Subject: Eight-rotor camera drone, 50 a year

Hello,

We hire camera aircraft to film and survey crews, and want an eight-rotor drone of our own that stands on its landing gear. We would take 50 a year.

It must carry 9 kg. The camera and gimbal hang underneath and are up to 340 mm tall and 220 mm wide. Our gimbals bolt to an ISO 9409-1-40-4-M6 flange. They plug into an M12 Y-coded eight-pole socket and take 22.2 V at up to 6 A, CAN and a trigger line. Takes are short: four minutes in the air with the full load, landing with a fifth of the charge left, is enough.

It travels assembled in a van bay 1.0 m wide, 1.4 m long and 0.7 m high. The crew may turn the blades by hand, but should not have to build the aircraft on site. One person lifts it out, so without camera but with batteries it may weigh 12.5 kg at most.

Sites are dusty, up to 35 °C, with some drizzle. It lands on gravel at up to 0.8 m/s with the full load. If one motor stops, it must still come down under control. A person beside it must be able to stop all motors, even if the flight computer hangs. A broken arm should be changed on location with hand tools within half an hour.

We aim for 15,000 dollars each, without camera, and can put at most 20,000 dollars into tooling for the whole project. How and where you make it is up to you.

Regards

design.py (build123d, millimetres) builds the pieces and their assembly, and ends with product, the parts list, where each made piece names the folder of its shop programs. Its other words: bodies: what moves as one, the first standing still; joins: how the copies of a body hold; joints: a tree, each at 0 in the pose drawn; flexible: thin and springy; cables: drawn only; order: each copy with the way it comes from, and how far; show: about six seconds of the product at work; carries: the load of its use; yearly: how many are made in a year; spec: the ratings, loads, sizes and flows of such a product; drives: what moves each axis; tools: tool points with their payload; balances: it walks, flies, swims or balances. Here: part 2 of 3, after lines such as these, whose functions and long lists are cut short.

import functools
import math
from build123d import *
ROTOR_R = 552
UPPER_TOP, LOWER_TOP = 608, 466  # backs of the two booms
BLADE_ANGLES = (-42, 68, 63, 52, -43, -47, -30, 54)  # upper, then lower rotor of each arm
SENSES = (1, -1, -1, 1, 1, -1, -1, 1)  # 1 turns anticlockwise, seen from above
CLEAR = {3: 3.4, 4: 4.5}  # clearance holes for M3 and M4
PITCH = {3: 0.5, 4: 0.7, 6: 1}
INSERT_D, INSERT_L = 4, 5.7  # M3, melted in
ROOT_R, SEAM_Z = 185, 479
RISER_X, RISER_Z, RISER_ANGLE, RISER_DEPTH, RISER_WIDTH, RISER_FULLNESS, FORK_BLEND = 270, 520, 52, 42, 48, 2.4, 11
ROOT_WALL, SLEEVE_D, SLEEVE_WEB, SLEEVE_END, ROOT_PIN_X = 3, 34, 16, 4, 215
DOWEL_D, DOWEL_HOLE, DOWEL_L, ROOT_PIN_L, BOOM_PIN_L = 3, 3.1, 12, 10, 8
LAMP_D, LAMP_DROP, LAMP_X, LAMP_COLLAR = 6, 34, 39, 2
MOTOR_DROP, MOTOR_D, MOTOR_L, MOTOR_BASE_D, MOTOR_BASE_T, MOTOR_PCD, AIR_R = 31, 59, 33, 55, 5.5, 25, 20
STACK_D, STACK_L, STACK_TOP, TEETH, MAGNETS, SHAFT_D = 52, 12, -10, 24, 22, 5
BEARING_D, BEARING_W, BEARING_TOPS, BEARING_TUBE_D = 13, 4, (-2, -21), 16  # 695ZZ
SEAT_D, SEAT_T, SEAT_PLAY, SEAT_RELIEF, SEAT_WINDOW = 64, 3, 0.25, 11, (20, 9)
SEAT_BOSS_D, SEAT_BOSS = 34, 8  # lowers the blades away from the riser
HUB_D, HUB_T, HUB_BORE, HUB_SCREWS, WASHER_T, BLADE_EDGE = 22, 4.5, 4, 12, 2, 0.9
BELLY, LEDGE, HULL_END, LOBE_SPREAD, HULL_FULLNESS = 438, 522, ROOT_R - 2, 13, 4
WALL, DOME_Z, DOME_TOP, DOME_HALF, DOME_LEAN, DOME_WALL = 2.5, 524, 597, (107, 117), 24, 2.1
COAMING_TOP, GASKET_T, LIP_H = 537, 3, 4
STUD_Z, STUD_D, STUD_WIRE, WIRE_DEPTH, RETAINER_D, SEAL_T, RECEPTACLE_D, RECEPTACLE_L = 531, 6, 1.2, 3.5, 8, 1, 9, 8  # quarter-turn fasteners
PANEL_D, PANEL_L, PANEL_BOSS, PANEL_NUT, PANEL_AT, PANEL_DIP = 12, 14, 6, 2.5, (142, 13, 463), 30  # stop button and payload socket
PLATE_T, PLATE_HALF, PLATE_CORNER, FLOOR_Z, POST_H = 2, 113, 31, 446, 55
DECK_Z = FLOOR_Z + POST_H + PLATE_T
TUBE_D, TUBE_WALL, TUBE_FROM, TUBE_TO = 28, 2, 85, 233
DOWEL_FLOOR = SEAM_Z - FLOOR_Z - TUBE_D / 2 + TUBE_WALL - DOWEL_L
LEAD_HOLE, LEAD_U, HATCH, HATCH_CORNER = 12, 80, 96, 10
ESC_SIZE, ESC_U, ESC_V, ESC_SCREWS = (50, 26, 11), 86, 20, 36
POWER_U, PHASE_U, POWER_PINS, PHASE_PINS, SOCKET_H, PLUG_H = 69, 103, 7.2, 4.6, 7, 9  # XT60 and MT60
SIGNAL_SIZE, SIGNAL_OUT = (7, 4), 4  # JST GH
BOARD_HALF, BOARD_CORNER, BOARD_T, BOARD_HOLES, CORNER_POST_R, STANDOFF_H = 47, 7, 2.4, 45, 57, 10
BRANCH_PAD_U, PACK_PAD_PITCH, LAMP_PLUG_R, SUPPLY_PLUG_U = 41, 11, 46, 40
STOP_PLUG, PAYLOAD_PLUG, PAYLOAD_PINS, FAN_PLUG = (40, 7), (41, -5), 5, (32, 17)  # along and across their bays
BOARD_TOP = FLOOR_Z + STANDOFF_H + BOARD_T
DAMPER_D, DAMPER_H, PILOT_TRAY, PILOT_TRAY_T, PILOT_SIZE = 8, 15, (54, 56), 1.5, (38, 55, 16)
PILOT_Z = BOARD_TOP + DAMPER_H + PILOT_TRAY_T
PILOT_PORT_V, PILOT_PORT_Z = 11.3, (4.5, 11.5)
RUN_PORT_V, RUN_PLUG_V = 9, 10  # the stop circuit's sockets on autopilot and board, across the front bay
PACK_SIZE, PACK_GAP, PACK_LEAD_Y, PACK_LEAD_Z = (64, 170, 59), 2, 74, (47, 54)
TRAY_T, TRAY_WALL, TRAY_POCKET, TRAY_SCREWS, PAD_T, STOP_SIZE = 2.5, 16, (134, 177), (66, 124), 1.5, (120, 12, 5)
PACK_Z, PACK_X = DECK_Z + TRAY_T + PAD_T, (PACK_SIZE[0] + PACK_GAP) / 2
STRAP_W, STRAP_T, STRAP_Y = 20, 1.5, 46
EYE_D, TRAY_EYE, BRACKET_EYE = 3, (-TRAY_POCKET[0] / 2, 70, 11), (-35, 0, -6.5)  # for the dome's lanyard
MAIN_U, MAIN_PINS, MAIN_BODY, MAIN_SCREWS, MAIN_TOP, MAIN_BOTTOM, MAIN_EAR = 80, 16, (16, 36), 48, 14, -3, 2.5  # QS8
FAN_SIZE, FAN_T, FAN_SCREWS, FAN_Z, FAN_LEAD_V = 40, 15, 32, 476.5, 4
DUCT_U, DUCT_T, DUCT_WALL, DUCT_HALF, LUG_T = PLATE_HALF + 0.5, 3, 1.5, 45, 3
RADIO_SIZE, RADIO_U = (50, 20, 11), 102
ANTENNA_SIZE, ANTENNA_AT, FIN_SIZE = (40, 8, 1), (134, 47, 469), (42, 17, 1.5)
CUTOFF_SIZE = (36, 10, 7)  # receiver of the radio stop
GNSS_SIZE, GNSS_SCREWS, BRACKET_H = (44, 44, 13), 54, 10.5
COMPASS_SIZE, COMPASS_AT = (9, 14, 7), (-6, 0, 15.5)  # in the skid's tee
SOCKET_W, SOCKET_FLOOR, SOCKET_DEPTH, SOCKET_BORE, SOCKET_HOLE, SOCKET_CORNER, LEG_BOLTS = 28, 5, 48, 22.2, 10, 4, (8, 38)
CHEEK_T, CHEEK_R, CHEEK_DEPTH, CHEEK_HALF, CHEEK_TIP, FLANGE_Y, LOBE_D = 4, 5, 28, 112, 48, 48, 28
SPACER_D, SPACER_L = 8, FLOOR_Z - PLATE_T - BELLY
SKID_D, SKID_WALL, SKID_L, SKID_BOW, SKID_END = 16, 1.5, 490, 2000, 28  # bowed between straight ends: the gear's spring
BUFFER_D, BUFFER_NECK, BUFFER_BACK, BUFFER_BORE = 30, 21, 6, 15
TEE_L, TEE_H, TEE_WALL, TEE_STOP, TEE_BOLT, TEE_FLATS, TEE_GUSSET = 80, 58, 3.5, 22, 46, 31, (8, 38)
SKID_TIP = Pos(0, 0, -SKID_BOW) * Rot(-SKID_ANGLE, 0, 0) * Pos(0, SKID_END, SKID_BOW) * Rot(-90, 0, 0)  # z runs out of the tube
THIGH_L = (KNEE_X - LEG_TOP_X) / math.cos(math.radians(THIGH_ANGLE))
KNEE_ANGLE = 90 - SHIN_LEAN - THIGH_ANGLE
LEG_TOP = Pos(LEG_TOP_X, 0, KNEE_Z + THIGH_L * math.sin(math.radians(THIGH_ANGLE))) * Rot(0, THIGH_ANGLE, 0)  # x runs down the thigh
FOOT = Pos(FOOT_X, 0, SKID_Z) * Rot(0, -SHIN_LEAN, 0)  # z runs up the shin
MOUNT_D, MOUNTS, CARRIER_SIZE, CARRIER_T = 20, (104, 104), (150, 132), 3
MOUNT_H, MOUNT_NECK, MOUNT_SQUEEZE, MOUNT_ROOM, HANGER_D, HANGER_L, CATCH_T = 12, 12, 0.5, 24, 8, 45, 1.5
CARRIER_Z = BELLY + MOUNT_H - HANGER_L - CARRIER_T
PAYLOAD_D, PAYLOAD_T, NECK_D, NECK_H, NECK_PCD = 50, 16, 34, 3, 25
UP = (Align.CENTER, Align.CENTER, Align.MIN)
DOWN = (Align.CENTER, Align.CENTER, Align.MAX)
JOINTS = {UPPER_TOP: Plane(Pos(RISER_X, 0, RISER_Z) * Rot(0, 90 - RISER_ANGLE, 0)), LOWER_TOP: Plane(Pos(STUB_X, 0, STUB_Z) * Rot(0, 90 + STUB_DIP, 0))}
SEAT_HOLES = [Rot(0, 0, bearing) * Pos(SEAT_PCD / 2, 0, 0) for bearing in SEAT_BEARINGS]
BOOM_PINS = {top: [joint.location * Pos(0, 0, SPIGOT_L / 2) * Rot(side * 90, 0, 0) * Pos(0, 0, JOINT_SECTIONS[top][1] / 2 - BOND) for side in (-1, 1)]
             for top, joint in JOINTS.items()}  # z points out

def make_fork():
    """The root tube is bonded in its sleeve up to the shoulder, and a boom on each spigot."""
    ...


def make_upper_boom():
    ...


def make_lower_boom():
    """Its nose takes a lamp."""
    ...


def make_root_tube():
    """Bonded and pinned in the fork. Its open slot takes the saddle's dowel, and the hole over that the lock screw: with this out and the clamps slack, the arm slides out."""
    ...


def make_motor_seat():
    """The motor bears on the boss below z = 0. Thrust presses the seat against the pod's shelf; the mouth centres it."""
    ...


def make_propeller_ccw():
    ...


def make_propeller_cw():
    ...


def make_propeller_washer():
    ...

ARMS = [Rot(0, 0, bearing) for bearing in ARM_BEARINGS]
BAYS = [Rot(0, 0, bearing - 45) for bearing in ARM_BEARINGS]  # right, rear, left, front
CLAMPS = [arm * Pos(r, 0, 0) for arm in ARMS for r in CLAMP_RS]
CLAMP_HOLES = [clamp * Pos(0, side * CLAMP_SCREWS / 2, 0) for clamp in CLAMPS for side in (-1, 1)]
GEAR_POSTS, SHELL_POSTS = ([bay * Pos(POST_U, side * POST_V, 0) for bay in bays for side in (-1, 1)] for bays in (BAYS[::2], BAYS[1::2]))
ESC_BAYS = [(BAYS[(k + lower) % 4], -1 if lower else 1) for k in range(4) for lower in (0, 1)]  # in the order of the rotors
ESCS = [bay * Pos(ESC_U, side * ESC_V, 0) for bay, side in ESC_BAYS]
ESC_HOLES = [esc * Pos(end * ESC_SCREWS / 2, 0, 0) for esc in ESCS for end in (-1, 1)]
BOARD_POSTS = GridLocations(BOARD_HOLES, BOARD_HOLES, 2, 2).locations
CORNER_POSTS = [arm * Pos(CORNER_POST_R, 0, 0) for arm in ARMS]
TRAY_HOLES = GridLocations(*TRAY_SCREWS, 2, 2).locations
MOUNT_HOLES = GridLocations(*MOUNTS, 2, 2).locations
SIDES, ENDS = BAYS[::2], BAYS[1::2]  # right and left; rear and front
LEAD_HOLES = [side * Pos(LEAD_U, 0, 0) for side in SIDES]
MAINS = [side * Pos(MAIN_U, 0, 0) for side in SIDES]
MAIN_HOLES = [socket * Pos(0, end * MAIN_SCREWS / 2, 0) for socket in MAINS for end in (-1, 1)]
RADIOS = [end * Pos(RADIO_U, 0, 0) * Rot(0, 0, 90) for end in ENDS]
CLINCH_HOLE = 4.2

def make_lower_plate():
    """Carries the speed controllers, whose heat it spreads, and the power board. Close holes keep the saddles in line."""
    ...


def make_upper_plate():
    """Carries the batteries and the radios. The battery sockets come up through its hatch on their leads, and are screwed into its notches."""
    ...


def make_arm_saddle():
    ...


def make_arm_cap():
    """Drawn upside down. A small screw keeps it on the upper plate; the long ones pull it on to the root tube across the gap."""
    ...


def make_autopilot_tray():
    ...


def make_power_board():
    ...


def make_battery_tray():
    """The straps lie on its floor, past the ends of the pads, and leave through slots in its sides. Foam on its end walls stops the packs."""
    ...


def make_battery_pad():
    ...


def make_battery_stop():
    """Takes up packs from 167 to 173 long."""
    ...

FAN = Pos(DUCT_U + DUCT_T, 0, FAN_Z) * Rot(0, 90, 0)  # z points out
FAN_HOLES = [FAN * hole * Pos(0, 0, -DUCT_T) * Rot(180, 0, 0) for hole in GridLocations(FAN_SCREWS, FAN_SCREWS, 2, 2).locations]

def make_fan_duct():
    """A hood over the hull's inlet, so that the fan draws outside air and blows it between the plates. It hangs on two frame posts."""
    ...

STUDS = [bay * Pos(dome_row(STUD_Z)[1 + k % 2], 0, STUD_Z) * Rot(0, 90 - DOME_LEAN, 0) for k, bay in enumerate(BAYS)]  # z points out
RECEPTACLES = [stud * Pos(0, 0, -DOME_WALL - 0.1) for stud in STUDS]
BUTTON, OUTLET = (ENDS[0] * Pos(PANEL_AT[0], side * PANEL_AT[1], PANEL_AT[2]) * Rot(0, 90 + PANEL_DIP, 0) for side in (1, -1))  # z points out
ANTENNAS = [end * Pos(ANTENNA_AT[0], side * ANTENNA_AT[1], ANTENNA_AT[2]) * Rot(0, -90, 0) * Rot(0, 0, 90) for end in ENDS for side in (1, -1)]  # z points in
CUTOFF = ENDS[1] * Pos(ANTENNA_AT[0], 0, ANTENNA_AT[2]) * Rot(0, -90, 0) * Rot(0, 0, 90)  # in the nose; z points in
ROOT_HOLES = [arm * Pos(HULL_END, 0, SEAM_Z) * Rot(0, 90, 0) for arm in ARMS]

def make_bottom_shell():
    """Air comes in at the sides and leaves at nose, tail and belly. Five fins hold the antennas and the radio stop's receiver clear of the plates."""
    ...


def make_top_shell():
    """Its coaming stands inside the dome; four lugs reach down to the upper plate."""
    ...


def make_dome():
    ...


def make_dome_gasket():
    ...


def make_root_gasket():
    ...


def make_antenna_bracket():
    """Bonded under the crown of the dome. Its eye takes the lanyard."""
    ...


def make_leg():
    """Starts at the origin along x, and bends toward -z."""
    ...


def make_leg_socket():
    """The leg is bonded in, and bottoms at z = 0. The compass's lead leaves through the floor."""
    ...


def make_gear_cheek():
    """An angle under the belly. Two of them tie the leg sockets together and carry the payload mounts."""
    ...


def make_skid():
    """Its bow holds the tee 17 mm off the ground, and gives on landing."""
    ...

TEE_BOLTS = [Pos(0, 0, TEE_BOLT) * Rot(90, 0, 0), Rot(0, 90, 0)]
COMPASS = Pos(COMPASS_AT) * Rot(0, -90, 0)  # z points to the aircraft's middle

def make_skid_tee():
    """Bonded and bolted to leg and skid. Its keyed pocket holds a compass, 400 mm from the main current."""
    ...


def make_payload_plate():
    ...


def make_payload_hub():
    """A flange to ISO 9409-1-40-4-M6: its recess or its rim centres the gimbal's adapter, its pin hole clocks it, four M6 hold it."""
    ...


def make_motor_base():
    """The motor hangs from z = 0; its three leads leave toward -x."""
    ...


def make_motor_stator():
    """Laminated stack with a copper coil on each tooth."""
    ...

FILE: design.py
def make_motor_bearing():
    with BuildPart() as bearing:
        Cylinder(BEARING_D / 2, BEARING_W, align=DOWN)
        Hole(SHAFT_D / 2)
        with BuildSketch(Plane.XY, Plane.XY.offset(-BEARING_W)):
            Circle(BEARING_D / 2 - 1)
            Circle(SHAFT_D / 2 + 1.2, mode=Mode.SUBTRACT)
        extrude(amount=0.3, both=True, mode=Mode.SUBTRACT)
    return bearing.part


def make_motor_bell():
    """Spoked bell with magnets, shaft and shaft clip; the propeller bears on z = 0."""
    rim, can_top, foot = MOTOR_D / 2, MOTOR_L - MOTOR_BASE_T - 0.5, MOTOR_L + BEARING_TOPS[1] - BEARING_W
    with BuildPart() as bell:
        with BuildSketch(Plane.XZ):
            Polygon((0, 0), (HUB_D / 2 + 1, 0), (rim, 4.5), (rim, can_top), (rim - 1, can_top), (rim - 1, 6), (HUB_D / 2, 2.5),
                    (9, 2.5), (9, foot - 0.7), (3.5, foot - 0.7), (3.5, foot), (0, foot), align=None)
        revolve(axis=Axis.Z)
        with BuildSketch():
            with PolarLocations(AIR_R, 6, 30):
                Trapezoid(19, 11, 60, rotation=90)
        extrude(amount=6, mode=Mode.SUBTRACT)
        with Locations((0, 0, MOTOR_L + STACK_TOP)), PolarLocations(STACK_D / 2 + 1.5, MAGNETS):
            Box(2.4, 6, STACK_L, align=DOWN)
        Cylinder(SHAFT_D / 2, MOTOR_L - 0.5, align=UP)
        Cylinder(HUB_BORE / 2 - 0.02, HUB_T + WASHER_T + 1, align=DOWN)
        with Locations((0, 0, MOTOR_L + BEARING_TOPS[0])):
            Cylinder(4.5, 0.7, align=UP)
        with GridLocations(HUB_SCREWS, 0, 2, 1):
            Cylinder(3 / 2, 6.5, align=UP, mode=Mode.SUBTRACT)
    return bell.part


def plug_face(width, length):
    """The keyed face of a plug: two corners are cut."""
    with BuildSketch() as face:
        Rectangle(width, length)
        chamfer(face.vertices().group_by(Axis.Y)[-1], width / 4)
    return face.sketch


def make_plug(width, length, depth, height, tight=0.04):
    """It goes in by depth, below z = 0, where it sits tight."""
    with BuildPart() as plug:
        with BuildSketch():
            add(plug_face(width - 2 + tight, length - 2 + tight))
        extrude(amount=-depth)
        with BuildSketch():
            add(plug_face(width, length))
        extrude(amount=height)
    return plug.part


POWER_PLUG, PHASE_PLUG, PACK_PLUG = (8, 16, 6, PLUG_H), (13, 16, 6, PLUG_H), (15, 34, 12, 16)
SIGNAL_PLUG = (SIGNAL_SIZE[1] + 1, SIGNAL_SIZE[0] + 1, 3, SIGNAL_OUT)
GNSS_PORT = Pos(0, GNSS_SIZE[1] / 2, 1) * Rot(-90, 0, 0) * Rot(0, 0, 90)
RADIO_PORT = Pos(0, -RADIO_SIZE[1] / 2, RADIO_SIZE[2] / 2) * Rot(90, 0, 0) * Rot(0, 0, 90)


def make_speed_controller():
    """Finned aluminium case with sockets for supply, signal and phases."""
    with BuildPart() as esc:
        Box(*ESC_SIZE, align=UP)
        fillet(esc.edges().filter_by(Axis.Z), 2)
        with Locations((0, 0, ESC_SIZE[2] / 2)), GridLocations(4, ESC_SIZE[1], 10, 2):
            Box(2, 3, ESC_SIZE[2] - 3, mode=Mode.SUBTRACT)
        for u, plug in ((POWER_U, POWER_PLUG), (PHASE_U, PHASE_PLUG)):
            with Locations((u - ESC_U, 0, ESC_SIZE[2])):
                Box(plug[0] + 1, plug[1] + 1, SOCKET_H, align=UP)
            with Locations((u - ESC_U, 0, ESC_SIZE[2] + SOCKET_H)):
                add(make_plug(*plug, tight=0), mode=Mode.SUBTRACT)
        with Locations((0, 0, ESC_SIZE[2])):
            add(make_plug(*SIGNAL_PLUG, tight=0), mode=Mode.SUBTRACT)
        with GridLocations(ESC_SCREWS, 0, 2, 1):
            Cylinder(3 / 2, 7, align=UP, mode=Mode.SUBTRACT)
    return esc.part


def pilot_port(bay, v, row):
    """A socket in the side of the autopilot that faces that bay; z points out."""
    return BAYS[bay] * Pos(PILOT_SIZE[bay % 2] / 2, v, PILOT_PORT_Z[row]) * Rot(0, 90, 0)


ESC_PORTS = [pilot_port(BAYS.index(bay), side * PILOT_PORT_V, 0) for bay, side in ESC_BAYS]
OTHER_PORTS = dict(supply=pilot_port(3, 0, 0), payload=pilot_port(1, 0, 0), receiver=pilot_port(1, 4.5, 1), gnss=pilot_port(1, -4.5, 1), telemetry=pilot_port(3, 0, 1),
                   right_compass=pilot_port(0, 0, 1), left_compass=pilot_port(2, 0, 1), run=pilot_port(3, RUN_PORT_V, 1))
PILOT_PORTS = ESC_PORTS + list(OTHER_PORTS.values())


def make_autopilot():
    """Its supply port is the Pixhawk six-pole one: 5 V, 5 V, current, voltage, ground, ground. The plus pins of its eight outputs are fed by a three-pole port alone."""
    with BuildPart() as pilot:
        Box(*PILOT_SIZE, align=UP)
        fillet(pilot.edges().filter_by(Axis.Z), 3)
        with Locations(PILOT_PORTS):
            add(make_plug(*SIGNAL_PLUG, tight=0), mode=Mode.SUBTRACT)
    return pilot.part


def make_radio():
    with BuildPart() as radio:
        Box(*RADIO_SIZE, align=UP)
        fillet(radio.edges().filter_by(Axis.Z), 3)
        with Locations(RADIO_PORT):
            add(make_plug(*SIGNAL_PLUG, tight=0), mode=Mode.SUBTRACT)
    return radio.part


def make_satellite_receiver():
    """Its two ears bear on z = 0."""
    with BuildPart() as receiver:
        with Locations((0, 0, 1)):
            Box(*GNSS_SIZE)
        fillet(receiver.edges().filter_by(Axis.Z), 8)
        with BuildSketch():
            SlotCenterToCenter(GNSS_SCREWS, 9)
        extrude(amount=-2)
        with GridLocations(GNSS_SCREWS, 0, 2, 1):
            Hole(CLEAR[3] / 2)
        with Locations(GNSS_PORT):
            add(make_plug(*SIGNAL_PLUG, tight=0), mode=Mode.SUBTRACT)
    return receiver.part


def make_antenna():
    with BuildPart() as antenna:
        Box(*ANTENNA_SIZE, align=UP)
    return antenna.part


def make_stop_receiver():
    """Bears on its fin at z = 0."""
    with BuildPart() as receiver:
        Box(*CUTOFF_SIZE, align=UP)
    return receiver.part


def make_compass():
    with BuildPart() as compass:
        extrude(plug_face(*COMPASS_SIZE[:2]), COMPASS_SIZE[2])
    return compass.part


def make_fan():
    """Frame and rotor as one"""
    with BuildPart() as fan:
        with BuildSketch():
            RectangleRounded(FAN_SIZE, FAN_SIZE, 4)
            Circle(FAN_SIZE / 2 - 1.2, mode=Mode.SUBTRACT)
            with GridLocations(FAN_SCREWS, FAN_SCREWS, 2, 2):
                Circle(3 / 2, mode=Mode.SUBTRACT)
            Circle(FAN_SIZE / 4)
        extrude(amount=FAN_T)
        with Locations((0, 0, 1)):
            Box(FAN_SIZE - 1, 2, 2)
            Box(2, FAN_SIZE - 1, 2)
        with Locations((0, 0, FAN_T / 2 + 1)), PolarLocations(13, 7):
            Box(9, 10, 0.8, rotation=(45, 0, 0))
    return fan.part


def make_battery():
    """Cells and protection board in one wrap; the balance socket, which the charger takes, is in its end."""
    with BuildPart() as pack:
        Box(*PACK_SIZE, align=UP)
        fillet(pack.edges().filter_by(Axis.Z), 6)
        fillet(pack.edges().group_by(Axis.Z)[-1], 3)
        with Locations((0, PACK_SIZE[1] / 2, PACK_LEAD_Z[0])):
            Box(25, 12, 6, mode=Mode.SUBTRACT)
    return pack.part


def make_battery_strap():
    """A closed loop through the tray's slots and over both packs; the tray's floor lies at z = 0."""
    side, top = TRAY_POCKET[0] / 2 + TRAY_T + 0.2, PAD_T + PACK_SIZE[2]
    right = [(side, STRAP_T), (side, TRAY_WALL), (PACK_X + PACK_SIZE[0] / 2, top)]
    with BuildPart() as strap:
        with BuildSketch(Plane.XZ):
            inside = Polygon(*right, *[(-x, z) for x, z in right[::-1]], align=None, mode=Mode.PRIVATE)
            offset(inside, STRAP_T)
            add(inside, mode=Mode.SUBTRACT)
        extrude(amount=STRAP_W / 2, both=True)
    return strap.part


def make_battery_socket():
    """Its two ears lie on the upper plate, at z = 0."""
    with BuildPart() as socket:
        with Locations((0, 0, MAIN_BOTTOM)):
            Box(*MAIN_BODY, MAIN_TOP - MAIN_BOTTOM, align=UP)
        fillet(socket.edges().filter_by(Axis.Z), 2)
        with BuildSketch():
            SlotCenterToCenter(MAIN_SCREWS, 10, rotation=90)
        extrude(amount=MAIN_EAR)
        with GridLocations(0, MAIN_SCREWS, 1, 2):
            Hole(CLEAR[3] / 2)
        with Locations((0, 0, MAIN_TOP)):
            add(make_plug(*PACK_PLUG, tight=0), mode=Mode.SUBTRACT)
    return socket.part


def make_lamp():
    """Its collar lies behind z = 0."""
    with BuildPart() as lamp:
        Cylinder(LAMP_D / 2, 6, align=UP)
        fillet(lamp.edges().sort_by(Axis.Z)[-1], 2.5)
        Cylinder(LAMP_D / 2 + 0.5, LAMP_COLLAR, align=DOWN)
    return lamp.part


def make_safety_button():
    with BuildPart() as button:
        Cylinder(PANEL_D / 2, PANEL_L, align=DOWN)
        Cone(PANEL_D / 2 + 1.5, PANEL_D / 2 + 0.5, 1.5, align=UP)
        Cylinder(PANEL_D / 2 - 2, 2.5, align=UP)
    return button.part


def make_panel_nut():
    with BuildPart() as nut:
        with BuildSketch():
            RegularPolygon(14 / 2, 6, major_radius=False, rotation=30)
            Circle(PANEL_D / 2, mode=Mode.SUBTRACT)
        extrude(amount=-PANEL_NUT)
    return nut.part


def make_payload_outlet():
    """M12 socket, Y-coded to IEC 61076-2-113: four contacts for power, four for signals. Its collar bears on z = 0."""
    with BuildPart() as outlet:
        Cylinder(PANEL_D / 2, PANEL_L, align=DOWN)
        with BuildSketch():
            RegularPolygon(15 / 2, 6, major_radius=False)
        extrude(amount=2.5)
        Cylinder(7, 8, align=UP)
        with BuildSketch(Plane.XY.offset(8)):
            Circle(PANEL_D / 2)
            Circle(4.1, mode=Mode.SUBTRACT)
            with PolarLocations(2.6, 8):
                Circle(0.5)
        extrude(amount=-7, mode=Mode.SUBTRACT)
    return outlet.part


def make_dome_stud():
    """Its head bears on z = 0. The point finds the receptacle; a quarter turn hooks its cam slots on the wire and draws the dome down."""
    wire_z, slot = -SEAL_T - DOME_WALL - WIRE_DEPTH + 0.05, STUD_WIRE + 0.2
    with BuildPart() as stud:
        Cylinder(STUD_D / 2, 3 - wire_z, align=DOWN)
        chamfer(stud.edges().sort_by(Axis.Z)[0], 1.2)
        with Locations((0, 0, wire_z + 0.1)):
            Box(slot, STUD_D, STUD_D, align=DOWN, mode=Mode.SUBTRACT)
            with PolarLocations(0, 2), Locations((-slot / 2, slot / 2, 0)):
                Box(STUD_D, STUD_D, slot, align=(Align.MIN, Align.MAX, Align.CENTER), mode=Mode.SUBTRACT)
        Cylinder(5.5, 1.5, align=UP)
        with BuildSketch(Plane.XZ):
            RectangleRounded(10, 4.5, 1.4, align=(Align.CENTER, Align.MIN))
        extrude(amount=1.2, both=True)
    return stud.part


def make_stud_retainer():
    """Seals under the stud's head, and keeps the stud in the dome when it is drawn back."""
    with BuildPart() as retainer:
        Cylinder(5.5, SEAL_T, align=UP)
        Cylinder(RETAINER_D / 2, DOME_WALL - 0.1, align=DOWN)
        Hole(STUD_D / 2 - 0.1)
    return retainer.part


def make_stud_receptacle():
    """Its funnel lies at z = 0, and its flange behind the coaming's boss."""
    with BuildPart() as receptacle:
        Cylinder(RECEPTACLE_D / 2, RECEPTACLE_L, align=DOWN)
        with Locations((0, 0, -RECEPTACLE_L)):
            Cylinder(RECEPTACLE_D / 2 + 1.5, 1, align=DOWN)
        CounterSinkHole(STUD_D / 2 + 0.1, RECEPTACLE_D / 2 - 0.4, counter_sink_angle=90)
        with Locations((0, 0, -WIRE_DEPTH)):
            Cylinder(STUD_WIRE / 2, RECEPTACLE_D - 1, rotation=(0, 90, 0))
    return receptacle.part


def make_skid_buffer():
    """A ball foot, stretched over the skid's end, which bottoms at z = 0."""
    with BuildPart() as buffer:
        with Locations((0, 0, -BUFFER_BACK)):
            Sphere(BUFFER_D / 2)
        Cylinder(BUFFER_NECK / 2, SKID_END, align=DOWN)
        Cylinder(BUFFER_BORE / 2, SKID_END, align=DOWN, mode=Mode.SUBTRACT)
    return buffer.part


def make_rubber_bush(height, neck=0):
    """It stands on z = 0 and is drawn a little taller than it sits; a neck reaches down through the cheek."""
    with BuildPart() as bush:
        Cylinder(MOUNT_D / 2, height + MOUNT_SQUEEZE, align=UP)
        fillet(bush.edges().filter_by(GeomType.CIRCLE), 1.5)
        if neck:
            Cylinder(MOUNT_NECK / 2, neck, align=DOWN)
        Hole(HANGER_D / 2)
    return bush.part


def make_payload_hanger():
    with BuildPart() as hanger:
        Cylinder(HANGER_D / 2, HANGER_L, align=UP)
        with Locations((0, 0, 0), (0, 0, HANGER_L - 12)):
            Cylinder(4 / 2, 12, align=UP, mode=Mode.SUBTRACT)
    return hanger.part


def make_catch_washer():
    """Wider than the cheek's hole, so the payload stays on even without its rubber."""
    with BuildPart() as washer:
        Cylinder(MOUNT_D / 2, CATCH_T, align=UP)
        Hole(4.3 / 2)
    return washer.part


def make_grommet(hole, length, lip=0):
    """An edge bush whose collar lies behind z = 0; with a lip, it snaps through a wall."""
    with BuildPart() as grommet:
        Cylinder(hole / 2 + 0.25 * (not lip), length, align=UP)
        Cylinder(hole / 2 + 1.5, 1.5, align=DOWN)
        if lip:
            with Locations((0, 0, length)):
                Cone(hole / 2 + lip, hole / 2 - lip, 1.5, align=UP)
        Hole(hole / 2 - 1.5)
    return grommet.part


def make_gear_spacer():
    """Takes the gear screw's clamping force and the landing load past the nylon shell."""
    with BuildPart() as spacer:
        Cylinder(SPACER_D / 2, SPACER_L, align=UP)
        Hole(4.3 / 2)
    return spacer.part


def make_standoff(d, flats, length, thread):
    with BuildPart() as standoff:
        with BuildSketch():
            RegularPolygon(flats / 2, 6, major_radius=False)
        extrude(amount=length)
        with Locations((0, 0, 0), (0, 0, length - thread)):
            Cylinder(d / 2, thread, align=UP, mode=Mode.SUBTRACT)
    return standoff.part


def make_gel_mount():
    """A waisted bobbin of silicone gel, tapped at the top, with a stud below."""
    rim = DAMPER_D / 2
    with BuildPart() as mount:
        with BuildSketch(Plane.XZ):
            with BuildLine():
                Polyline((rim, 2), (rim, 0), (0, 0), (0, DAMPER_H), (rim, DAMPER_H), (rim, DAMPER_H - 2))
                ThreePointArc((rim, DAMPER_H - 2), (0.8 * rim, DAMPER_H / 2), (rim, 2))
            make_face()
        revolve(axis=Axis.Z)
        with Locations((0, 0, DAMPER_H)):
            Hole(3 / 2, 5.5)
        Cylinder(3 / 2, 7, align=DOWN)
    return mount.part


# Standard parts

@functools.cache
def make_screw(head, d, length):
    """ISO 4762 cap, ISO 7380 button or ISO 10642 countersunk head."""
    with BuildPart() as screw:
        if head == "cap":
            top = d
            Cylinder({3: 5.5, 4: 7}[d] / 2, top, align=UP)
            chamfer(screw.edges().sort_by(Axis.Z)[-1], d / 12)
        elif head == "button":
            top = 0.55 * d
            Cylinder(1.9 * d / 2, top, align=UP)
            fillet(screw.edges().sort_by(Axis.Z)[-1], 0.45 * d)
        else:
            top = 0
            Cone(d / 2, 2.24 * d / 2, 0.62 * d, align=DOWN)
        Cylinder(d / 2, length, align=DOWN)
        with BuildSketch(Plane.XY.offset(top)):
            RegularPolygon((0.4 if head == "cap" else 0.32) * d, 6, major_radius=False)
        extrude(amount=-0.4 * d, mode=Mode.SUBTRACT)
    return screw.part


def make_lock_nut():
    with BuildPart() as nut:
        with BuildSketch():
            RegularPolygon(7 / 2, 6, major_radius=False)
        extrude(amount=3.2)
        Cylinder(3.2, 5, align=UP)
        Hole(4 / 2)
    return nut.part


def make_clinch_nut():
    with BuildPart() as nut:
        Cylinder(6.3 / 2, 1.5, align=UP)
        Cylinder(CLINCH_HOLE / 2, 0.9, align=DOWN)
        Hole(3 / 2)
    return nut.part


def make_insert():
    with BuildPart() as insert:
        Cylinder(INSERT_D / 2, INSERT_L, align=DOWN)
        Hole(3 / 2)
    return insert.part


def make_dowel(length):
    with BuildPart() as dowel:
        Cylinder(DOWEL_D / 2, length, align=UP)
        chamfer(dowel.edges().filter_by(GeomType.CIRCLE), 0.3)
    return dowel.part


# Places

def raised(places, z, flip=False):
    return [Pos(0, 0, z) * place * Rot(180 * flip, 0, 0) for place in places]


BOOMS = [(arm, top) for arm in ARMS for top in (UPPER_TOP, LOWER_TOP)]  # in the order of the rotors
SEATS = [arm * Pos(ROTOR_R, 0, top - MOTOR_DROP) for arm, top in BOOMS]
MOTORS = raised(SEATS, -SEAT_BOSS)
BELLS = [Pos(motor.position) * Pos(0, 0, -MOTOR_L) * Rot(0, 0, angle) for motor, angle in zip(MOTORS, BLADE_ANGLES)]
LAMPS = [arm * Pos(ROTOR_R + LAMP_X, 0, LOWER_TOP - LAMP_DROP) * Rot(0, 90, 0) for arm in ARMS]
LEG_PINS = [side * place * Rot(90, 0, 0) for side in SIDES for place in (LEG_TOP * Pos(x, 0, 0) for x in LEG_BOLTS)]
TEE_PINS = [side * FOOT * bolt for side in SIDES for bolt in TEE_BOLTS]
SKID_TIPS = [side * FOOT * end * SKID_TIP for side in SIDES for end in SIDES]
BRACKET = Pos(0, 0, DOME_TOP - DOME_WALL)
GNSS = BRACKET * Pos(0, 0, -BRACKET_H)
GNSS_HOLES = [GNSS * Pos(end * GNSS_SCREWS / 2, 0, 0) * Rot(180, 0, 0) for end in (-1, 1)]
PAYLOAD_Z = CARRIER_Z - NECK_H - PAYLOAD_T
ESC_TOP = FLOOR_Z + ESC_SIZE[2]
PLUG_TOP = ESC_TOP + SOCKET_H + PLUG_H
SIGNAL_PLUGS = raised(ESCS, ESC_TOP) + raised(PILOT_PORTS, PILOT_Z) + [radio * RADIO_PORT for radio in raised(RADIOS, DECK_Z)] + [GNSS * GNSS_PORT]


# Harness

def cable(d, colour, *corners, sheath="rubber"):
    """A lead on the airframe, rounded at each corner by a little over three diameters."""
    points, radius = [Vector(c.position if isinstance(c, Location) else c) for c in corners], 3.15 * d
    way = [(points[0], points[1] - points[0])]
    for a, b, c in zip(points, points[1:], points[2:]):
        u, v = (b - a).normalized(), (c - b).normalized()
        half = math.radians(u.get_angle(v)) / 2
        way += [(b - u * radius * math.tan(half), u), (b + v * radius * math.tan(half), v)]
        if half > 0.3:
            way.insert(-1, (b + (v - u).normalized() * radius * (1 / math.cos(half) - 1), u + v))
    way.append((points[-1], points[-1] - points[-2]))
    return {"d": d, "finish": f"{colour} {sheath}", "through": [["airframe", [round(x, 2) for x in p], [round(x, 3) for x in u.normalized()]] for p, u in way]}


def on(frame, *points):
    return [frame * Pos(point) for point in points]


COLOUR = {1: "red", -1: "black"}
LOW_ROW, HIGH_ROW = (PILOT_Z + z for z in PILOT_PORT_Z)
BOOM_DROP = 16  # the leads lie this far under a boom's back


def arm_leads():
    """Each motor's own three leads run through boom and root tube to its controller; two thin ones feed each lamp."""
    leads, phase_z, tube_end = [], DECK_Z - 9, TUBE_TO + 8
    for (arm, top), (bay, side) in zip(BOOMS, ESC_BAYS):
        tube_z, boom_z, base_z = SEAM_Z + 4.5 * side, top - BOOM_DROP, top - MOTOR_DROP - SEAT_BOSS - MOTOR_BASE_T / 2
        bends = [(RISER_X + 45, 577), (350, boom_z)] if top == UPPER_TOP else [(310, 457), (370, boom_z)]
        bends += [(ROTOR_R - 58, boom_z), (ROTOR_R - 37, base_z), (ROTOR_R - MOTOR_BASE_D / 2 + 0.4, base_z)]
        for pin, shade in zip((-1, 0, 1), ("red", "yellow", "black")):
            u, v, lane = PHASE_U + (2.5 if pin else -3), side * (ESC_V + pin * PHASE_PINS), -side * pin * 4.8
            leads.append(cable(4.5, shade, *on(bay, (u, v, PLUG_TOP), (u, v, phase_z), (POWER_U - 3 + 3 * pin, v, phase_z)),
                               *on(arm, (64 + 4 * pin, lane, tube_z), (tube_end, lane, tube_z), *[(x, lane, z) for x, z in bends])))
    tube_z, boom_z, lamp_z, back = SEAM_Z - 8.5, LOWER_TOP - BOOM_DROP, LOWER_TOP - LAMP_DROP, ROTOR_R + LAMP_X - LAMP_COLLAR
    for arm in ARMS:
        for pole in (1, -1):
            leads.append(cable(1, COLOUR[pole], *on(arm, (LAMP_PLUG_R, pole, BOARD_TOP), (LAMP_PLUG_R, pole, tube_z), (tube_end, pole, tube_z), (310, 8.5 * pole, 451), (370, 8.5 * pole, boom_z),
                                                    (ROTOR_R - 40, 8.5 * pole, boom_z), (back - 14, pole, boom_z - 2), (back - 3.5, pole, boom_z - 8), (back - 3.5, pole, lamp_z), (back, pole, lamp_z))))
    return leads


def power_leads():
    """From the packs to the board, and from there to controllers, fans and payload socket."""
    leads, branch_z, bend_z = [], PLUG_TOP + 11.2, (BOARD_TOP + DECK_Z + MAIN_BOTTOM) / 2
    for pole in (1, -1):
        v, pad_v, z = pole * MAIN_PINS / 2, pole * PACK_PAD_PITCH / 2, PACK_Z + PACK_LEAD_Z[pole < 0]
        for side in SIDES:
            leads.append(cable(6.5, COLOUR[pole], *on(side, (PACK_X + PACK_SIZE[0] / 2, PACK_LEAD_Y, z), (MAIN_U, PACK_LEAD_Y - 18, z), (MAIN_U, v, z), (MAIN_U, v, DECK_Z + MAIN_TOP + PACK_PLUG[3]))))
            leads.append(cable(6.5, COLOUR[pole], *on(side, (MAIN_U, v, DECK_Z + MAIN_BOTTOM), (MAIN_U, v, bend_z + 2), (BRANCH_PAD_U, pad_v, bend_z - 2), (BRANCH_PAD_U, pad_v, BOARD_TOP))))
        for bay, side in ESC_BAYS:
            v = side * ESC_V + pole * POWER_PINS / 2
            leads.append(cable(3.5, COLOUR[pole], *on(bay, (BRANCH_PAD_U, v, BOARD_TOP), (BRANCH_PAD_U, v, branch_z), (POWER_U, v, branch_z), (POWER_U, v, PLUG_TOP))))
        u, v = PAYLOAD_PLUG[0], PAYLOAD_PLUG[1] + pole * PAYLOAD_PINS / 2
        leads.append(cable(2, COLOUR[pole], *on(ENDS[0], (u, v, BOARD_TOP), (u, v, PLUG_TOP), (PLATE_HALF, v, PLUG_TOP)), *on(OUTLET, (1.5, 2 * pole, -PANEL_L - 6), (1.5, 2 * pole, -PANEL_L))))
    for side in SIDES:
        fan_u, lead_z = DUCT_U + DUCT_T + 5, FAN_Z - FAN_SIZE / 2 - 5.2
        leads.append(cable(1.6, "red", *on(side, (*FAN_PLUG, BOARD_TOP), (*FAN_PLUG, BOARD_TOP + 9), (BRANCH_PAD_U - 2, 12, BOARD_TOP + 9), (BOARD_HALF + 3, 12, BOARD_TOP + 9),
                                           (POWER_U - 6, FAN_LEAD_V, lead_z), (fan_u, FAN_LEAD_V, lead_z), (fan_u, FAN_LEAD_V, FAN_Z - FAN_SIZE / 2))))
    return leads


def signal_leads():
    """From the autopilot to controllers, radios, sensors and payload socket; from the radios to their antennas; from the board to the stop button and the radio stop, and on to the autopilot's outputs."""
    plugs = {name: Pos(0, 0, PILOT_Z) * port * Pos(0, 0, SIGNAL_OUT) for name, port in OTHER_PORTS.items()}
    rear, front = ENDS
    leads = [cable(1.8, "white", port * Pos(0, 0, SIGNAL_OUT), *on(bay, (POWER_U + 5, side * PILOT_PORT_V, LOW_ROW), (ESC_U, side * ESC_V, LOW_ROW), (ESC_U, side * ESC_V, ESC_TOP + SIGNAL_OUT)))
             for (bay, side), port in zip(ESC_BAYS, raised(ESC_PORTS, PILOT_Z))]
    leads += [cable(2.4, "red", plugs["supply"], *on(front, (SUPPLY_PLUG_U, 0, LOW_ROW), (SUPPLY_PLUG_U, 0, BOARD_TOP))),
              cable(2, "grey", *on(rear, (*STOP_PLUG, BOARD_TOP), (*STOP_PLUG, PLUG_TOP), (PLATE_HALF, STOP_PLUG[1], PLUG_TOP)), *on(BUTTON, (0, 0, -PANEL_L - 6), (0, 0, -PANEL_L))),
              cable(2, "red", plugs["run"], *on(front, (SUPPLY_PLUG_U, RUN_PORT_V, HIGH_ROW), (SUPPLY_PLUG_U, RUN_PLUG_V, BOARD_TOP))),
              cable(2, "grey", *on(front, (SUPPLY_PLUG_U, -RUN_PLUG_V, BOARD_TOP), (SUPPLY_PLUG_U, -7, HIGH_ROW), (PHASE_U, -7, HIGH_ROW)),
                    *on(CUTOFF, (-7, 0, CUTOFF_SIZE[2] + 8), (-7, 0, CUTOFF_SIZE[2]))),
              cable(2, "grey", plugs["payload"], *on(rear, (PLATE_HALF - 2, 0, LOW_ROW)), *on(OUTLET, (-2, 0, -PANEL_L - 6), (-2, 0, -PANEL_L)))]
    face, port_z, lane_z = RADIO_U + RADIO_SIZE[1] / 2, DECK_Z + RADIO_SIZE[2] / 2, FLOOR_Z + 4
    antenna_u, antenna_v, antenna_z = ANTENNA_AT[0] - ANTENNA_SIZE[2], *ANTENNA_AT[1:]
    for end, name, v in ((rear, "receiver", 4.5), (front, "telemetry", 0)):
        leads += [cable(2, "grey", plugs[name], *on(end, (ESC_U, v, HIGH_ROW), (face + 10.5, 0, HIGH_ROW), (face + 10.5, 0, port_z), (face + SIGNAL_OUT, 0, port_z))),
                  cable(1.2, "black", *on(end, (face, 21, port_z), (face + 5, 21, port_z), (face + 5, 21, HIGH_ROW), (antenna_u - 8, antenna_v, antenna_z), (antenna_u, antenna_v, antenna_z))),
                  cable(1.2, "black", *on(end, (face, 16, port_z), (face + 4, 16, port_z), (face + 4, 16, lane_z), (face + 4, 3, lane_z), (-face - 8, 3, lane_z), (-face - 8, 30, lane_z + 8),
                                          (8 - antenna_u, antenna_v, antenna_z), (-antenna_u, antenna_v, antenna_z)))]
    beside = -3.5  # past the cross bolts
    for side, name in zip(SIDES, ("right_compass", "left_compass")):
        leads.append(cable(2, "grey", plugs[name], *on(side, (POWER_U - 5, 0, HIGH_ROW), (LEAD_U, 0, PLUG_TOP), (LEAD_U, 0, BELLY - 4)),
                           *on(side * LEG_TOP, (-SOCKET_FLOOR - 4, 0, beside), (THIGH_L + beside * math.tan(math.radians(KNEE_ANGLE / 2)), 0, beside)),
                           *on(side * FOOT, (beside, 0, TEE_BOLT - 8), (1, 0, TEE_STOP + 3), (1, 0, COMPASS_AT[2]), COMPASS_AT)))
    # The satellite receiver's lead lies in a loop on the packs, longer than the lanyard beside it, on which the lifted dome hangs
    gnss, loop_z, eye, pack_end = GNSS * GNSS_PORT, PACK_Z + PACK_SIZE[2] + 4, Pos(0, 0, DECK_Z) * Pos(TRAY_EYE), PACK_SIZE[1] / 2 + 4
    return leads + [
        cable(2.4, "grey", plugs["gnss"], *on(rear, (face + 1, -4.5, HIGH_ROW), (face + 10, -29, HIGH_ROW), (face + 10, -29, LEDGE - 12), (pack_end + 6, -29, LEDGE + 2), (pack_end, -29, loop_z),
                                              (-10, -29, loop_z), (-10, 35, loop_z), (60, 35, loop_z)), gnss * Pos(0, 0, 34), gnss * Pos(0, 0, SIGNAL_OUT)),
        cable(1.5, "black", eye, eye * Pos(-8, 0, 0), (TRAY_EYE[0] - 6, 60, loop_z), (-60, -40, loop_z), *on(BRACKET * Pos(BRACKET_EYE), (0, -40, -15), (0, -14, 0), (0, 0, 0)), sheath="fabric")]


if __name__ == "__main__":
    fork, lower_boom, upper_boom, root_tube, root_gasket, motor_seat = make_fork(), make_lower_boom(), make_upper_boom(), make_root_tube(), make_root_gasket(), make_motor_seat()
    base, stator, bearing, bell, washer = make_motor_base(), make_motor_stator(), make_motor_bearing(), make_motor_bell(), make_propeller_washer()
    saddle, cap, lamp, dowel, root_pin, boom_pin = make_arm_saddle(), make_arm_cap(), make_lamp(), make_dowel(DOWEL_L), make_dowel(ROOT_PIN_L), make_dowel(BOOM_PIN_L)
    post, standoff, gel_mount, duct, fan = make_standoff(4, 7, POST_H, 12), make_standoff(3, 5.5, STANDOFF_H, STANDOFF_H), make_gel_mount(), make_fan_duct(), make_fan()
    damper, rebound, hanger, catch = make_rubber_bush(MOUNT_H, CHEEK_T), make_rubber_bush(HANGER_L - MOUNT_H - CHEEK_T), make_payload_hanger(), make_catch_washer()
    esc, radio, antenna, compass, panel_nut = make_speed_controller(), make_radio(), make_antenna(), make_compass(), make_panel_nut()
    battery, strap, pad, stop, socket = make_battery(), make_battery_strap(), make_battery_pad(), make_battery_stop(), make_battery_socket()
    power_plug, phase_plug, signal_plug, pack_plug = (make_plug(*plug) for plug in (POWER_PLUG, PHASE_PLUG, SIGNAL_PLUG, PACK_PLUG))
    stud, retainer, receptacle = make_dome_stud(), make_stud_retainer(), make_stud_receptacle()
    leg, leg_socket, cheek, skid, tee, buffer = make_leg(), make_leg_socket(), make_gear_cheek(), make_skid(), make_skid_tee(), make_skid_buffer()
    tube_grommet, belly_grommet, plate_grommet = make_grommet(TUBE_D - 2 * TUBE_WALL, 5), make_grommet(LEAD_HOLE, WALL, 0.6), make_grommet(LEAD_HOLE, PLATE_T, 0.6)
    lock_nut, clinch_nut, insert, spacer = make_lock_nut(), make_clinch_nut(), make_insert(), make_gear_spacer()
    assembly = Compound(children=[
        Pos(0, 0, FLOOR_Z - PLATE_T) * make_lower_plate(),  # Lower plate-1
        Pos(0, 0, DECK_Z - PLATE_T) * make_upper_plate(),  # Upper plate-1
        Pos(0, 0, 0) * make_bottom_shell(),  # Bottom shell-1
        Pos(0, 0, 0) * make_top_shell(),  # Top shell-1
        Pos(0, 0, 0) * make_dome(),  # Dome-1
        Pos(0, 0, LEDGE) * make_dome_gasket(),  # Dome gasket-1
        *[arm * fork for arm in ARMS],  # Fork
        *[arm * lower_boom for arm in ARMS],  # Lower boom
        *[arm * upper_boom for arm in ARMS],  # Upper boom
        *[place * root_tube for place in raised(ARMS, SEAM_Z)],  # Root tube
        *[place * Pos(0, 0, ROOT_R - HULL_END - GASKET_T + 0.4) * root_gasket for place in ROOT_HOLES],  # Root gasket
        *[arm * Pos(TUBE_FROM, 0, SEAM_Z) * Rot(0, 90, 0) * tube_grommet for arm in ARMS],  # Tube grommet
        *[arm * Pos(ROOT_PIN_X, 0, SEAM_Z - TUBE_D / 2 + TUBE_WALL - ROOT_PIN_L) * root_pin for arm in ARMS],  # Root pin
        *[arm * place * Rot(180, 0, 0) * boom_pin for arm, top in BOOMS for place in BOOM_PINS[top]],  # Boom dowel

        *[place * lamp for place in LAMPS[:2]],  # Rear lamp
        *[place * lamp for place in LAMPS[2:]],  # Front lamp
        *[place * hole * Rot(180, 0, 0) * insert for place in raised(SEATS, SEAT_T) for hole in SEAT_HOLES],  # Pod insert
        *[place * motor_seat for place in SEATS],  # Motor seat
        *[place * base for place in MOTORS],  # Motor base
        *[place * stator for place in MOTORS],  # Motor stator
        *[place * Pos(0, 0, z) * bearing for place in MOTORS for z in BEARING_TOPS],  # Motor bearing
        *[place * bell for place in BELLS],  # Motor bell
        *[place * hole * make_screw("cap", 3, 16) for place in raised(SEATS, SEAT_T) for hole in PolarLocations(MOTOR_PCD / 2, 4, 45).locations],  # Motor screw
        *[place * hole * Rot(180, 0, 0) * make_screw("cap", 3, 8) for place in SEATS for hole in SEAT_HOLES],  # Seat screw
        *[place * make_propeller_ccw() for place, sense in zip(raised(BELLS, -HUB_T / 2), SENSES) if sense > 0],  # Propeller CCW
        *[place * make_propeller_cw() for place, sense in zip(raised(BELLS, -HUB_T / 2), SENSES) if sense < 0],  # Propeller CW
        *[place * washer for place in raised(BELLS, -HUB_T - WASHER_T)],  # Propeller washer
        *[place * Pos(end * HUB_SCREWS / 2, 0, 0) * make_screw("cap", 3, 12) for place in raised(BELLS, -HUB_T - WASHER_T, True) for end in (-1, 1)],  # Propeller screw
        *[place * saddle for place in raised(CLAMPS, FLOOR_Z)],  # Arm saddle
        *[place * cap for place in raised(CLAMPS, FLOOR_Z + POST_H, True)],  # Arm cap
        *[place * dowel for place in raised(CLAMPS[::2], FLOOR_Z + DOWEL_FLOOR)],  # Saddle dowel
        *[place * make_screw("button", 4, 10) for place in raised(CLAMP_HOLES, FLOOR_Z - PLATE_T, True)],  # Saddle screw
        *[place * make_screw("button", 3, 12) for place in raised(CLAMPS[::2], DECK_Z)],  # Lock screw
        *[place * make_screw("button", 3, 6) for place in raised(CLAMPS[1::2], DECK_Z)],  # Cap screw
        *[place * make_screw("button", 4, 35) for place in raised(CLAMP_HOLES, DECK_Z)],  # Clamp screw
        *[place * post for place in raised(GEAR_POSTS + SHELL_POSTS, FLOOR_Z)],  # Frame post
        *[place * make_screw("button", 4, 12) for place in raised(GEAR_POSTS, DECK_Z + LUG_T)],  # Post screw
        *[place * make_screw("button", 4, 12) for place in raised(SHELL_POSTS, DECK_Z + LUG_T)],  # Top shell screw
        *[place * make_screw("button", 4, 16) for place in raised(SHELL_POSTS, BELLY, True)],  # Bottom shell screw
        *[place * esc for place in raised(ESCS, FLOOR_Z)],  # Speed controller
        *[place * make_screw("button", 3, 8) for place in raised(ESC_HOLES, FLOOR_Z - PLATE_T, True)],  # Controller screw
        *[place * Pos(POWER_U - ESC_U, 0, 0) * power_plug for place in raised(ESCS, ESC_TOP + SOCKET_H)],  # Power plug
        *[place * Pos(PHASE_U - ESC_U, 0, 0) * phase_plug for place in raised(ESCS, ESC_TOP + SOCKET_H)],  # Phase plug
        *[place * signal_plug for place in SIGNAL_PLUGS],  # Signal plug
        *[side * duct for side in SIDES],  # Fan duct
        *[side * FAN * fan for side in SIDES],  # Fan
        *[side * hole * Pos(0, 0, -0.09) * make_screw("countersunk", 3, 10) for side in SIDES for hole in FAN_HOLES],  # Fan screw
        *[place * standoff for place in raised(BOARD_POSTS + CORNER_POSTS, FLOOR_Z)],  # Board standoff
        *[place * make_screw("button", 3, 6) for place in raised(BOARD_POSTS + CORNER_POSTS, FLOOR_Z - PLATE_T, True)],  # Standoff screw
        Pos(0, 0, BOARD_TOP - BOARD_T) * make_power_board(),  # Power board-1
        *[place * make_screw("button", 3, 6) for place in raised(CORNER_POSTS, BOARD_TOP)],  # Board screw
        *[place * gel_mount for place in raised(BOARD_POSTS, BOARD_TOP)],  # Autopilot damper
        Pos(0, 0, PILOT_Z - PILOT_TRAY_T) * make_autopilot_tray(),  # Autopilot tray-1
        *[place * make_screw("button", 3, 6) for place in raised(BOARD_POSTS, PILOT_Z)],  # Damper screw
        Pos(0, 0, PILOT_Z) * make_autopilot(),  # Autopilot-1
        Pos(0, 0, DECK_Z) * RADIOS[0] * radio,  # Control receiver-1
        Pos(0, 0, DECK_Z) * RADIOS[1] * radio,  # Telemetry radio-1
        *[place * antenna for place in ANTENNAS],  # Antenna
        CUTOFF * make_stop_receiver(),  # Stop receiver-1
        BUTTON * make_safety_button(),  # Safety button-1
        BUTTON * Pos(0, 0, -PANEL_BOSS) * panel_nut,  # Button nut-1
        OUTLET * make_payload_outlet(),  # Payload outlet-1
        OUTLET * Pos(0, 0, -PANEL_BOSS) * panel_nut,  # Outlet nut-1
        *[place * clinch_nut for place in raised(TRAY_HOLES + MAIN_HOLES, DECK_Z - PLATE_T, True)],  # Clinch nut
        Pos(0, 0, DECK_Z) * make_battery_tray(),  # Battery tray-1
        *[place * make_screw("countersunk", 3, 6) for place in raised(TRAY_HOLES, DECK_Z + TRAY_T - 0.09)],  # Tray screw
        *[side * Pos(PACK_X, 0, PACK_Z - PAD_T) * pad for side in SIDES],  # Battery pad
        *[side * Pos(0, TRAY_POCKET[1] / 2, DECK_Z + TRAY_WALL - STOP_SIZE[1] / 2) * Rot(90, 0, 0) * stop for side in SIDES],  # Battery stop
        *[side * Pos(PACK_X, 0, PACK_Z) * battery for side in SIDES],  # Battery
        *[Pos(0, end * STRAP_Y, DECK_Z + TRAY_T) * strap for end in (-1, 1)],  # Battery strap
        *[place * socket for place in raised(MAINS, DECK_Z)],  # Battery socket
        *[place * make_screw("button", 3, 8) for place in raised(MAIN_HOLES, DECK_Z + MAIN_EAR)],  # Socket screw
        *[place * pack_plug for place in raised(MAINS, DECK_Z + MAIN_TOP)],  # Battery plug
        *[place * receptacle for place in RECEPTACLES],  # Stud receptacle
        *[place * retainer for place in STUDS],  # Stud retainer
        *[place * Pos(0, 0, 0.85 * SEAL_T) * stud for place in STUDS],  # Dome stud
        BRACKET * make_antenna_bracket(),  # Antenna bracket-1
        *[place * insert for place in GNSS_HOLES],  # Antenna insert
        GNSS * make_satellite_receiver(),  # Satellite receiver-1
        *[place * Pos(0, 0, 2) * make_screw("button", 3, 6) for place in GNSS_HOLES],  # Antenna screw
        *[place * cheek for place in raised(SIDES, BELLY)],  # Gear cheek
        *[place * spacer for place in raised(GEAR_POSTS, BELLY)],  # Gear spacer
        *[place * make_screw("button", 4, 20) for place in raised(GEAR_POSTS, BELLY - CHEEK_T, True)],  # Gear screw
        *[side * LEG_TOP * Rot(0, 90, 0) * leg_socket for side in SIDES],  # Leg socket
        *[side * LEG_TOP * leg for side in SIDES],  # Leg
        *[place * Pos(0, 0, SOCKET_W / 2 + CHEEK_T) * make_screw("cap", 4, 45) for place in LEG_PINS],  # Leg bolt
        *[place * Rot(180, 0, 0) * Pos(0, 0, SOCKET_W / 2 + CHEEK_T) * lock_nut for place in LEG_PINS],  # Leg nut
        *[side * FOOT * tee for side in SIDES],  # Skid tee
        *[side * FOOT * COMPASS * compass for side in SIDES],  # Compass
        *[side * FOOT * skid for side in SIDES],  # Skid
        *[place * buffer for place in SKID_TIPS],  # Skid buffer
        *[place * Pos(0, 0, TEE_FLATS / 2) * make_screw("button", 4, 40) for place in TEE_PINS],  # Tee bolt
        *[place * Rot(180, 0, 0) * Pos(0, 0, TEE_FLATS / 2) * lock_nut for place in TEE_PINS],  # Tee nut
        *[place * damper for place in raised(MOUNT_HOLES, BELLY)],  # Payload damper
        *[place * rebound for place in raised(MOUNT_HOLES, BELLY - CHEEK_T, True)],  # Rebound damper
        *[place * hanger for place in raised(MOUNT_HOLES, CARRIER_Z + CARRIER_T)],  # Payload hanger
        *[place * catch for place in raised(MOUNT_HOLES, BELLY + MOUNT_H)],  # Catch washer
        *[place * make_screw("button", 4, 12) for place in raised(MOUNT_HOLES, BELLY + MOUNT_H + CATCH_T) + raised(MOUNT_HOLES, CARRIER_Z, True)],  # Mount screw
        Pos(0, 0, CARRIER_Z) * make_payload_plate(),  # Payload plate-1
        Pos(0, 0, PAYLOAD_Z) * make_payload_hub(),  # Payload hub-1
        *[place * make_screw("button", 3, 10) for place in raised(PolarLocations(NECK_PCD / 2, 4, 45).locations, CARRIER_Z + CARRIER_T)],  # Hub screw
        *[place * belly_grommet for place in raised(LEAD_HOLES, BELLY)],  # Belly grommet
        *[place * plate_grommet for place in raised(LEAD_HOLES, FLOOR_Z - PLATE_T)],  # Plate grommet
    ])


def each(name, first, count=1):
    return [f"{name}-{first + k}" for k in range(count)]


def put(copies, way=(0, 0, 1), travel=40, frame=Pos()):
    """A step of assembly; way is the side that the copies come from, as frame sees it."""
    way = (frame * Pos(way)).position - frame.position
    return {"put": [copies] if isinstance(copies, str) else copies, "from": [round(x, 4) for x in way], "travel": travel}


def turned(step, frame, angle):
    """The same step, for a copy that leaves its place by turning first about the frame's z."""
    return {**step, "turn": {"at": [round(x, 3) for x in frame.position], "axis": [round(x, 5) for x in frame.z_axis.direction], "angle": angle}}


def made(name, material, finish, **more):
    return name, {"folder": name.lower().replace(" ", "_"), "material": material, "finish": finish, **more}


def tapped(d, places, start, end, male=False):
    return [{"male": male, "d": d, "pitch": PITCH[d], "from": [p.position.X, p.position.Y, start], "to": [p.position.X, p.position.Y, end]} for p in places]


def panel_thread(pitch, length, male=False):
    return [{"male": male, "d": PANEL_D, "pitch": pitch, "from": [0, 0, 0], "to": [0, 0, -length]}]


BELOW, LEFT, RIGHT, IN, OUT = (0, 0, -1), (0, 1, 0), (0, -1, 0), (-1, 0, 0), (1, 0, 0)
PROPELLERS = [f"Propeller {'CCW' if sense > 0 else 'CW'}-{SENSES[:k + 1].count(sense)}" for k, sense in enumerate(SENSES)]
ROTORS = [f"{corner} {level} rotor" for corner in ("rear right", "rear left", "front left", "front right") for level in ("upper", "lower")]
BOOM_COPIES = [f"{level} boom-{k}" for k in range(1, 5) for level in ("Upper", "Lower")]
LAMP_COPIES = each("Rear lamp", 1, 2) + each("Front lamp", 1, 2)
SIGNAL_SOCKETS = each("Speed controller", 1, 8) + ["Autopilot-1"] * len(PILOT_PORTS) + ["Control receiver-1", "Telemetry radio-1", "Satellite receiver-1"]


def drive_steps(n):
    """Motor n goes on its seat; its plug and leads are drawn through the boom on a cord, and the seat goes into the pod."""
    motor = [f"Motor base-{n}", f"Motor stator-{n}", *each("Motor bearing", 2 * n - 1, 2), f"Motor bell-{n}"]
    return [{"group": f"drive {n}", "steps": [{"put": [f"Motor seat-{n}"]}, put(motor, BELOW), put(each("Motor screw", 4 * n - 3, 4))]},
            put(each("Pod insert", 4 * n - 3, 4), BELOW), put(f"@drive {n}", BELOW), put(each("Seat screw", 4 * n - 3, 4), BELOW)]


def propeller_steps(n):
    return [put(PROPELLERS[n - 1], BELOW, 20), put(f"Propeller washer-{n}", BELOW, 20), put(each("Propeller screw", 2 * n - 1, 2), BELOW, 20)]


def boom_steps(n):
    """Boom n is fitted out with lamp and drive; its leads are drawn through fork and root tube, and it is bonded on its spigot."""
    arm, top = BOOMS[n - 1]
    lamp = [put(LAMP_COPIES[n // 2 - 1], IN, 20, arm)] * (top == LOWER_TOP)
    return [{"group": f"boom {n}", "steps": [{"put": [BOOM_COPIES[n - 1]]}, *lamp, *drive_steps(n)]}, put(f"@boom {n}", frame=arm * JOINTS[top].location),
            *[put(f"Boom dowel-{k}", travel=15, frame=arm * pin) for k, pin in enumerate(BOOM_PINS[top], 2 * n - 1)]]


def arm_steps(k):
    """Arm k is bonded on the bench, then laid on its saddles."""
    arm = ARMS[k - 1]
    steps = [{"put": [f"Fork-{k}"]}, put(f"Root tube-{k}", IN, 60, arm), put(f"Root pin-{k}", BELOW, 20), *boom_steps(2 * k), *boom_steps(2 * k - 1),
             put(f"Root gasket-{k}", IN, 110, arm), put(f"Tube grommet-{k}", IN, 20, arm)]
    return [{"group": f"arm {k}", "steps": steps}, put(f"@arm {k}", travel=80)]


def leg_steps(k):
    """The skid slides along its bow into the tee. The compass's lead is drawn through leg and socket before their bolts go in."""
    side = SIDES[k - 1]
    bow = side * FOOT * Pos(0, 0, -SKID_BOW) * Rot(0, 90, 0)
    foot = [{"put": [f"Skid tee-{k}"]}, turned(put(f"Skid-{k}", LEFT, 20, side), bow, -9),
            put(f"Tee bolt-{2 * k}", frame=TEE_PINS[2 * k - 1]), put(f"Tee nut-{2 * k}", BELOW, frame=TEE_PINS[2 * k - 1]), put(f"Compass-{k}", travel=20, frame=side * FOOT * COMPASS),
            *[put(f"Skid buffer-{n}", frame=SKID_TIPS[n - 1]) for n in (2 * k - 1, 2 * k)], put(f"Leg-{k}", travel=60, frame=side * FOOT),
            put(f"Tee bolt-{2 * k - 1}", frame=TEE_PINS[2 * k - 2]), put(f"Tee nut-{2 * k - 1}", BELOW, frame=TEE_PINS[2 * k - 2]), put(f"Leg socket-{k}", IN, 60, side * LEG_TOP)]
    return [{"group": f"leg {k}", "steps": foot}, put(f"@leg {k}", OUT, 80, side * LEG_TOP),
            put(each("Leg bolt", 2 * k - 1, 2), RIGHT, 50, side), put(each("Leg nut", 2 * k - 1, 2), LEFT, 20, side)]


def fan_steps(k):
    side = SIDES[k - 1]
    return [{"group": f"fan {k}", "steps": [{"put": [f"Fan duct-{k}"]}, put(f"Fan-{k}", OUT, 30, side), put(each("Fan screw", 4 * k - 3, 4), IN, 30, side)]}, put(f"@fan {k}", travel=80)]


def signal_steps(first, count):
    return [put(f"Signal plug-{n}", travel=6, frame=SIGNAL_PLUGS[n - 1]) for n in range(first, first + count)]


def order():
    """Each lead is plugged in when both its ends are there: at the board and the autopilot while the frame is open, or through the hatch."""
    hull = [{"put": ["Bottom shell-1"]}, put(each("Belly grommet", 1, 2), BELOW), put("Safety button-1", frame=BUTTON), put("Button nut-1", BELOW, 12, BUTTON),
            put("Payload outlet-1", frame=OUTLET), put("Outlet nut-1", BELOW, 12, OUTLET), *[put(f"Antenna-{k}", travel=15, frame=place) for k, place in enumerate(ANTENNAS, 1)],
            put("Stop receiver-1", travel=15, frame=CUTOFF)]
    frame = [{"put": ["Lower plate-1"]}, put(each("Plate grommet", 1, 2), BELOW), put(each("Arm saddle", 1, 8)), put(each("Saddle screw", 1, 16), BELOW), put(each("Saddle dowel", 1, 4)),
             put(each("Speed controller", 1, 8)), put(each("Controller screw", 1, 16), BELOW), put(each("Board standoff", 1, 8)), put(each("Standoff screw", 1, 8), BELOW),
             put("Power board-1"), put(each("Board screw", 1, 4) + each("Autopilot damper", 1, 4)), put("Autopilot tray-1"), put(each("Damper screw", 1, 4)), put("Autopilot-1"),
             put(each("Power plug", 1, 8) + each("Signal plug", 1, 8))]
    carrier = [{"put": ["Payload hub-1"]}, put("Payload plate-1"), put(each("Hub screw", 1, 4) + each("Payload hanger", 1, 4)), put(each("Mount screw", 5, 4), BELOW),
               put(each("Rebound damper", 1, 4), travel=50), put(each("Gear cheek", 1, 2), travel=80), put(each("Payload damper", 1, 4)), put(each("Catch washer", 1, 4)), put(each("Mount screw", 1, 4))]
    deck = [{"put": ["Upper plate-1"]}, put(each("Clinch nut", 1, 8) + each("Arm cap", 1, 8), BELOW), put([*each("Lock screw", 1, 4), *each("Cap screw", 1, 4), "Control receiver-1", "Telemetry radio-1"])]
    tray = [{"put": ["Battery tray-1"]}, put(each("Battery pad", 1, 2) + each("Battery stop", 1, 2))]
    top = [{"put": ["Top shell-1"]}, *[put(f"Stud receptacle-{k}", BELOW, 15, place) for k, place in enumerate(STUDS, 1)], put("Dome gasket-1")]
    dome = [{"put": ["Dome-1"]}, *[put(f"Stud retainer-{k}", travel=10, frame=place) for k, place in enumerate(STUDS, 1)], put("Antenna bracket-1", BELOW, 90),
            put(each("Antenna insert", 1, 2), BELOW, 90), put("Satellite receiver-1", BELOW, 90), put(each("Antenna screw", 1, 2), BELOW, 90), *signal_steps(len(SIGNAL_PLUGS), 1)]
    return [*hull, {"group": "frame", "steps": frame}, put("@frame", travel=60), put(each("Frame post", 1, 8), travel=60), put(each("Bottom shell screw", 1, 4) + each("Gear spacer", 1, 4), BELOW),
            {"group": "carrier", "steps": carrier}, put("@carrier", BELOW), put(each("Gear screw", 1, 4), BELOW), *leg_steps(1), *leg_steps(2), *signal_steps(9, len(PILOT_PORTS)),
            *[step for k in range(1, 5) for step in arm_steps(k)], put(each("Phase plug", 1, 8)),
            {"group": "deck", "steps": deck}, put("@deck"), put(each("Clamp screw", 1, 16) + each("Battery socket", 1, 2)), put(each("Socket screw", 1, 4)), *signal_steps(9 + len(PILOT_PORTS), 2),
            *fan_steps(1), *fan_steps(2), put(each("Post screw", 1, 4)), {"group": "tray", "steps": tray}, put("@tray"), put(each("Tray screw", 1, 4)),
            {"put": each("Battery strap", 1, 2), "in_place": "threaded"}, {"group": "top", "steps": top}, put("@top", travel=140), put(each("Top shell screw", 1, 4)),
            *[step for n in range(1, 9) for step in propeller_steps(n)], put(each("Battery", 1, 2), travel=80), put(each("Battery plug", 1, 2)),
            {"group": "dome", "steps": dome}, put("@dome", travel=90), *[turned(put(f"Dome stud-{k}", travel=15, frame=place), place, 90) for k, place in enumerate(STUDS, 1)]]
